Chip makers who etch 300 mm wafers in plasma lose chips at the wafer's rim, because the plasma changes level where the wafer ends. They need an edge ring: a replaceable ring round the wafer chuck that makes the rim etch like the centre and shields the chuck's side. It is sold alone as a spare, 1,200 a year.

The etcher fixes these sizes:

- Wafer: SEMI M1, 300 ± 0.2 mm across, 0.775 mm thick. It must rest on the chuck only.
- Chuck top: ceramic, 294 mm across, 2.6 mm above a flat support; 10 to 100 °C.
- Outer ring: round opening 334.5 mm across, with four recesses at 90°, each 81 mm wide with a flat end 167.5 mm from the axis. All are open from above.

The ring works at 20 to 250 °C and down to 0.007 mbar, in CF4, CHF3, HBr, Cl2, O2 and argon. It is washed in hydrofluoric and nitric acid. One technician changes it by hand, without tools.

The maker is a technical ceramics firm that cuts, fires, grinds, laps, coats and cleans. It can buy pressed, cast, sintered, crystal-grown and vapour-grown blanks, quartz, and machined metal.

| Need | Target |
|---|---|
| Etch rate 3 mm from wafer's edge | within 3% of centre |
| Gap round a wafer centred on the chuck, hot or cold | 1.5 mm at most |
| Wafer set down off the chuck's centre | settles from 0.8 mm |
| Plasma-facing top above wafer's face | 1 mm at most when new, never below |
| Straight path from plasma to chuck's side | none |
| Gap to outer ring | 1.5 mm at most |
| Turning in place | 0.5° at most |
| Metal impurities | 10 ppm at most |
| Life | 400 RF hours |
| Works cost | €1,500 at most |

## Design

**What the ring has to withstand**

Mechanical loads are small. No pressure difference acts across the ring, and nothing clamps it. The hard cases are wear, heat and dirt: ions erode the top, the ring runs up to 250 °C beside a cooled chuck, and anything it sheds can land on the wafer.

I take heights from the flat support. The chuck's face is at 2.6 mm, so the wafer's face is at 2.6 + 0.775 = 3.375 mm.

**A material that wears slowly and sheds nothing**

The ring must take up the RF bias much as the wafer does, so it has to conduct. It must also survive fluorine plasma and hydrofluoric acid.

| Option | For | Against |
|---|---|---|
| Quartz | pure, cheap | insulates; attacked by fluorine plasma and hydrofluoric acid |
| Silicon | pure, conducts, cheaper than grown SiC | erodes faster, so more chamber openings |
| Sintered silicon carbide | hard, cheaper blank | sintering aids and pores shed metals and particles |
| Vapour-grown silicon carbide | dense, hard, conducts when doped | slow and costly to grow |

I choose the last: ceramic SiC, in the chemical-vapour-deposited (CVD) beta grade. It is 99.9995% pure, which leaves 5 ppm of impurities, and is doped with nitrogen to about 1 ohm cm. It stays bare, since a coating would wear through.

**Closing the straight path to the chuck**

A plain ring outside the wafer would leave an open slot, straight down past the wafer's edge. Instead the ring reaches under the wafer with a ledge.

- The ledge is 2.5 mm above the seat, 0.1 mm below the chuck's face, so the wafer overhangs it without touching.
- It runs from a 294.4 mm bore to a 301.4 mm pocket wall, 3.5 mm a side.
- A centred wafer overlaps it by 150 − 147.2 = 2.8 mm.

The gap now turns twice before it reaches the chuck's side. It stays open, so it pumps out with the chamber.

**Centring on the chuck or on the outer ring**

The ring could centre in the outer ring's recesses. Silicon carbide grows about 4 millionths per kelvin, so 333.5 mm across the tabs grows 0.31 mm over 230 K. If the outer ring stayed cool, a fit of 0.2 mm a side would shrink to about 0.05 mm.

The bore grows away from the chuck instead, by 0.27 mm, so I centre there. The cold gap is 0.2 mm a side. If the chuck reaches 100 °C while the ring is cold, its ceramic top grows about 0.16 mm, which the 0.4 mm total clearance takes up.

The recesses then only stop the ring turning. Four tabs, each 80 mm long and 333.5 mm across opposite flats, leave 0.5 mm at each end and 0.75 mm behind the flat. The ring can turn 0.5 / 166 = 0.003 rad, or 0.17°, each way.

**A pocket that catches a badly placed wafer**

A pocket of 300.6 mm would follow the wafer more closely, with 0.3 mm a side. Ring float takes 0.2 mm of that and a large wafer 0.1 mm, so a perfectly placed wafer could touch. At 301.4 mm, 0.4 mm remains for the robot.

That is short of the 0.8 mm asked, so a 0.6 mm lead-in at 45° opens the mouth to 302.6 mm. In the worst case it catches a wafer 151.3 − 150.1 − 0.2 = 1.0 mm off centre.

Below the lead-in the wall stands upright. After rounding, its straight part runs from 0.3 to about 0.78 mm above the ledge. The wafer's widest line is at 0.49 mm, so a sliding wafer meets an upright face. Radii of 0.3 mm at the root and at both edges of the lead-in remove sharp corners.

**Height as wear stock**

A top flush with the wafer would fall below it from the first hour. A top at the 1 mm limit would have no tolerance and would need thicker grown stock. I set the ring 4 mm high, 0.625 mm above the wafer's face, and replace it after 0.5 mm of wear.

**A round plasma face above the tabs**

Full-height tabs would make the plasma-facing surface uneven round the wafer. So the tabs belong to a low rim, 1.5 mm thick and 333 mm across, which narrows the gap to the outer ring. The raised band above is round, 329 mm across, with its top 2.5 mm above the rim. Its outer foot has a 0.5 mm radius.

**Strength in the hand**

The ring weighs 214 g, or 2.1 N. Held at two opposite points, it bends with WR/2π = 2.1 × 157 / 6.28 = 53 N·mm. The 13.2 × 4 mm part of the section alone has a modulus of 35 mm³, which gives 1.5 MPa. The material bears over 300 MPa, so chipping matters more than bending. Bore, band, rim and tabs get 0.2 mm edge breaks, and tab tips and roots get R0.5.

**Grown stock, then diamond**

Growth is slow, so the cost limit decides the blank. A disc 346 mm across and 5 mm thick holds about 3.5 times the material of a ring 346 × 292 × 5 mm. I buy the ring. About half of it remains in the finished part.

| Piece | Material | Process | What it asks of the shape |
|---|---|---|---|
| Edge ring: blank | ceramic SiC, CVD grade | bought grown, roughed with diamond | one solid, no hollows |
| Edge ring: seat and top | same | ground on alternate sides, lapped | flat, parallel, clear of other faces |
| Edge ring: bore, pocket, band | same | profile ground in one holding on the seat | concentric, open from above, radii in roots |
| Edge ring: rim and tabs | same | contour ground | one outline through the thickness |

The top and seat are lapped to Ra 0.2 µm; the rest is ground to Ra 0.4 µm. Acid and ultrasonic pure water clean the ring, which has no blind holes to trap liquid. The grown blank is the only bought item.

**Fitting it in the chamber**

1. Let the ring cool, purge and vent the chamber, lift the worn ring straight up and wipe the support.
2. Check the new ring for chips.
3. Turn it ledge upward, line up the tabs and lower it level over the chuck.
4. Check that it does not rock and that the gap is even.
5. Pump down, check a test wafer's placing and run conditioning wafers.

**Check against the brief**

| Target | Verdict |
|---|---|
| Etch rate at the edge | to be tested |
| Wafer rests on chuck only | not shown yet: 0.1 mm clear at nominal sizes; the tolerances of ledge, seat and chuck height must be added up before release, then checked on each ring |
| Gap round wafer, 1.5 mm | met when new: 1.27 mm with a small wafer, hot ring and full float; wear of the wall to be measured, and the ring replaced sooner if it passes the 0.23 mm left |
| Settles from 0.8 mm | to be tested: the mouth catches a wafer 1.0 mm off centre when new, but wear may cut this |
| Top above wafer | met: 0.625 mm new, 0.125 mm at replacement |
| No straight path | met when new with a centred wafer, but not at worst: a small wafer against the wall of a hot ring overlaps the ledge by 1.6 mm, and by only 1.6 − 1.25 = 0.35 mm at the deepest notch, where a slanting line can pass under the wafer and over the bore's 0.2 mm edge break to the chuck's side; the pocket and that edge break must be tightened until no such line is left, and the wall needs a wear limit below 0.5 mm, which would cut the 1.6 mm to 1.1 mm and bare the notch from straight above |
| Gap to outer ring, 1.5 mm | to be tested: about 1.49 mm at a tab corner with the ring floated and turned, which leaves almost nothing for tolerances, so these must be worked out and the tabs' fit tightened to suit |
| Turning, 0.5° | met: 0.35° from stop to stop |
| Metals, 10 ppm | met by grade, 5 ppm; trace metals to be measured |
| Life, 400 hours | to be tested; allows 0.5 mm / 400 h = 1.25 µm an hour |
| Cost, €1,500 | not costed; ring-shaped stock, low height and a single piece serve it, but blank and grinding must be priced for 1,200 a year |
| Changed by hand, no tools | to be tested: 214 g and nothing to undo, but the raised band is the only grip |

Weak spots that stay open:

- The 0.1 mm under the wafer is tight. A seat 0.05 mm out of flat leaves only 0.05 mm for error in ledge height.
- Centring loosens from 0.2 to about 0.34 mm a side when the ring is hot.
- As the top wears, the sheath dips and etched holes at the rim begin to tilt. If the lead-in sinks 0.5 mm with the top, its foot falls below the wafer's widest line, so a sliding wafer meets a slope. The 0.5 mm of wear must be proved on a worn ring, or cut.
- Only its weight holds the ring down, so the pump-down rate must be set not to lift it.

design.py (build123d, millimetres) builds the pieces and their assembly, and ends with product, the parts list, where each made piece names the folder of its shop programs. Its other words: order: each copy with the way it comes from, and how far; part_of: the larger machine; yearly: how many are made in a year; spec: the ratings, loads, sizes and flows of such a product.

FILE: design.py
"""Edge ring of solid CVD silicon carbide for a 300 mm plasma etcher."""
from math import isclose

from build123d import *

WAFER_D = 300
CHUCK_D = WAFER_D - 6  # top of a wafer chuck 300, which stands 0.1 above the ledge
BORE_D = CHUCK_D + 0.4
POCKET_D = WAFER_D + 1.4  # wafer pocket 300 (SEMI M1 wafer), with room for the ring's float and the robot's scatter
POCKET_DEPTH = 1.5  # the wall rises past the wafer's edge
LEAD_IN = 0.6  # chamfer above the wafer's face that guides it down into the pocket
POCKET_R = 0.3  # root of the wall and both edges of the lead-in
TOP_D = 329
HEIGHT = 4  # the whole underside is one flat seat
RIM_D = 333
RIM_T = 1.5
TAB_COUNT = 4
TAB_LENGTH = 80
TAB_SPAN = 333.5  # across the flats of opposite tabs
CORNER_R = 0.5  # tips and roots of the tabs
ROOT_R = 0.5  # at the outer foot of the raised band
EDGE_BREAK = 0.2  # against chips at bore, band, rim and tabs

MOUTH_D = POCKET_D + 2 * LEAD_IN
LEDGE_Z = HEIGHT - POCKET_DEPTH


def circles(part, diameter):
    """The round edges of one diameter, lowest first."""
    edges = part.edges().filter_by(GeomType.CIRCLE)
    return edges.filter_by(lambda edge: isclose(2 * edge.radius, diameter)).sort_by(Axis.Z)


def rim_outline():
    """The round rim with its straight locating tabs."""
    with BuildSketch() as outline:
        Circle(RIM_D / 2)
        with PolarLocations(TAB_SPAN / 4, TAB_COUNT):
            Rectangle(TAB_SPAN / 2, TAB_LENGTH)
        fillet(outline.vertices(), CORNER_R)
    return outline.sketch


def make_edge_ring():
    with BuildPart() as ring:
        # Rim and tabs
        extrude(rim_outline(), RIM_T)
        chamfer(ring.edges().filter_by(Plane.XY), EDGE_BREAK)

        # Raised band that faces the plasma
        with BuildSketch(Plane.XY.offset(RIM_T)):
            Circle(TOP_D / 2)
        extrude(amount=HEIGHT - RIM_T)
        chamfer(circles(ring, TOP_D)[-1], EDGE_BREAK)
        fillet(circles(ring, TOP_D)[0], ROOT_R)

        # Bore, and wafer pocket with its lead-in
        with Locations((0, 0, HEIGHT)):
            CounterBoreHole(BORE_D / 2, POCKET_D / 2, POCKET_DEPTH)
        chamfer(circles(ring, POCKET_D)[-1], LEAD_IN)
        fillet([*circles(ring, POCKET_D), *circles(ring, MOUTH_D)], POCKET_R)
        chamfer(circles(ring, BORE_D), EDGE_BREAK)
    return ring.part


if __name__ == "__main__":
    assembly = Compound(children=[
        Location((0, 0, 0)) * make_edge_ring(),  # Edge ring-1
    ])

product = {
    "name": "SiC etch edge ring",
    "yearly": 1200,
    "part_of": "300 mm plasma etch chamber",
    # The true grade is CVD beta SiC, not sintered: 99.9995% pure, 3.21 g/cm3, nitrogen-doped to 1 ohm cm
    "pieces": {"Edge ring": {"folder": "edge_ring", "material": "ceramic SiC", "finish": "dark grey ceramic"}},
    "order": [{"put": ["Edge ring-1"]}],
    "spec": {
        "size": [TAB_SPAN, TAB_SPAN, HEIGHT],
        "grams": 214,
        "wafer": WAFER_D,
        "mates": [
            ["Edge ring-1", "wafer pocket 300", [0, 0, LEDGE_Z], [0, 0, 1]],
            # These follow the etcher's own sizes
            ["Edge ring-1", "centring bore", [0, 0, 0], [0, 0, -1]],
            ["Edge ring-1", "flat underside", [0, 0, 0], [0, 0, -1]],
            ["Edge ring-1", "tab flats"],
        ],
        "vacuum": ["Edge ring-1"],
        "mbar": 0.007,  # lowest etch pressure
        "wetted": ["Edge ring-1"],
        "meets": ["CF4 plasma", "CHF3 plasma", "O2 plasma", "Ar plasma", "HBr", "Cl2",
                  "HF", "HNO3"],  # the two acids in cleaning only
        "range_c": [20, 250],
    },
}
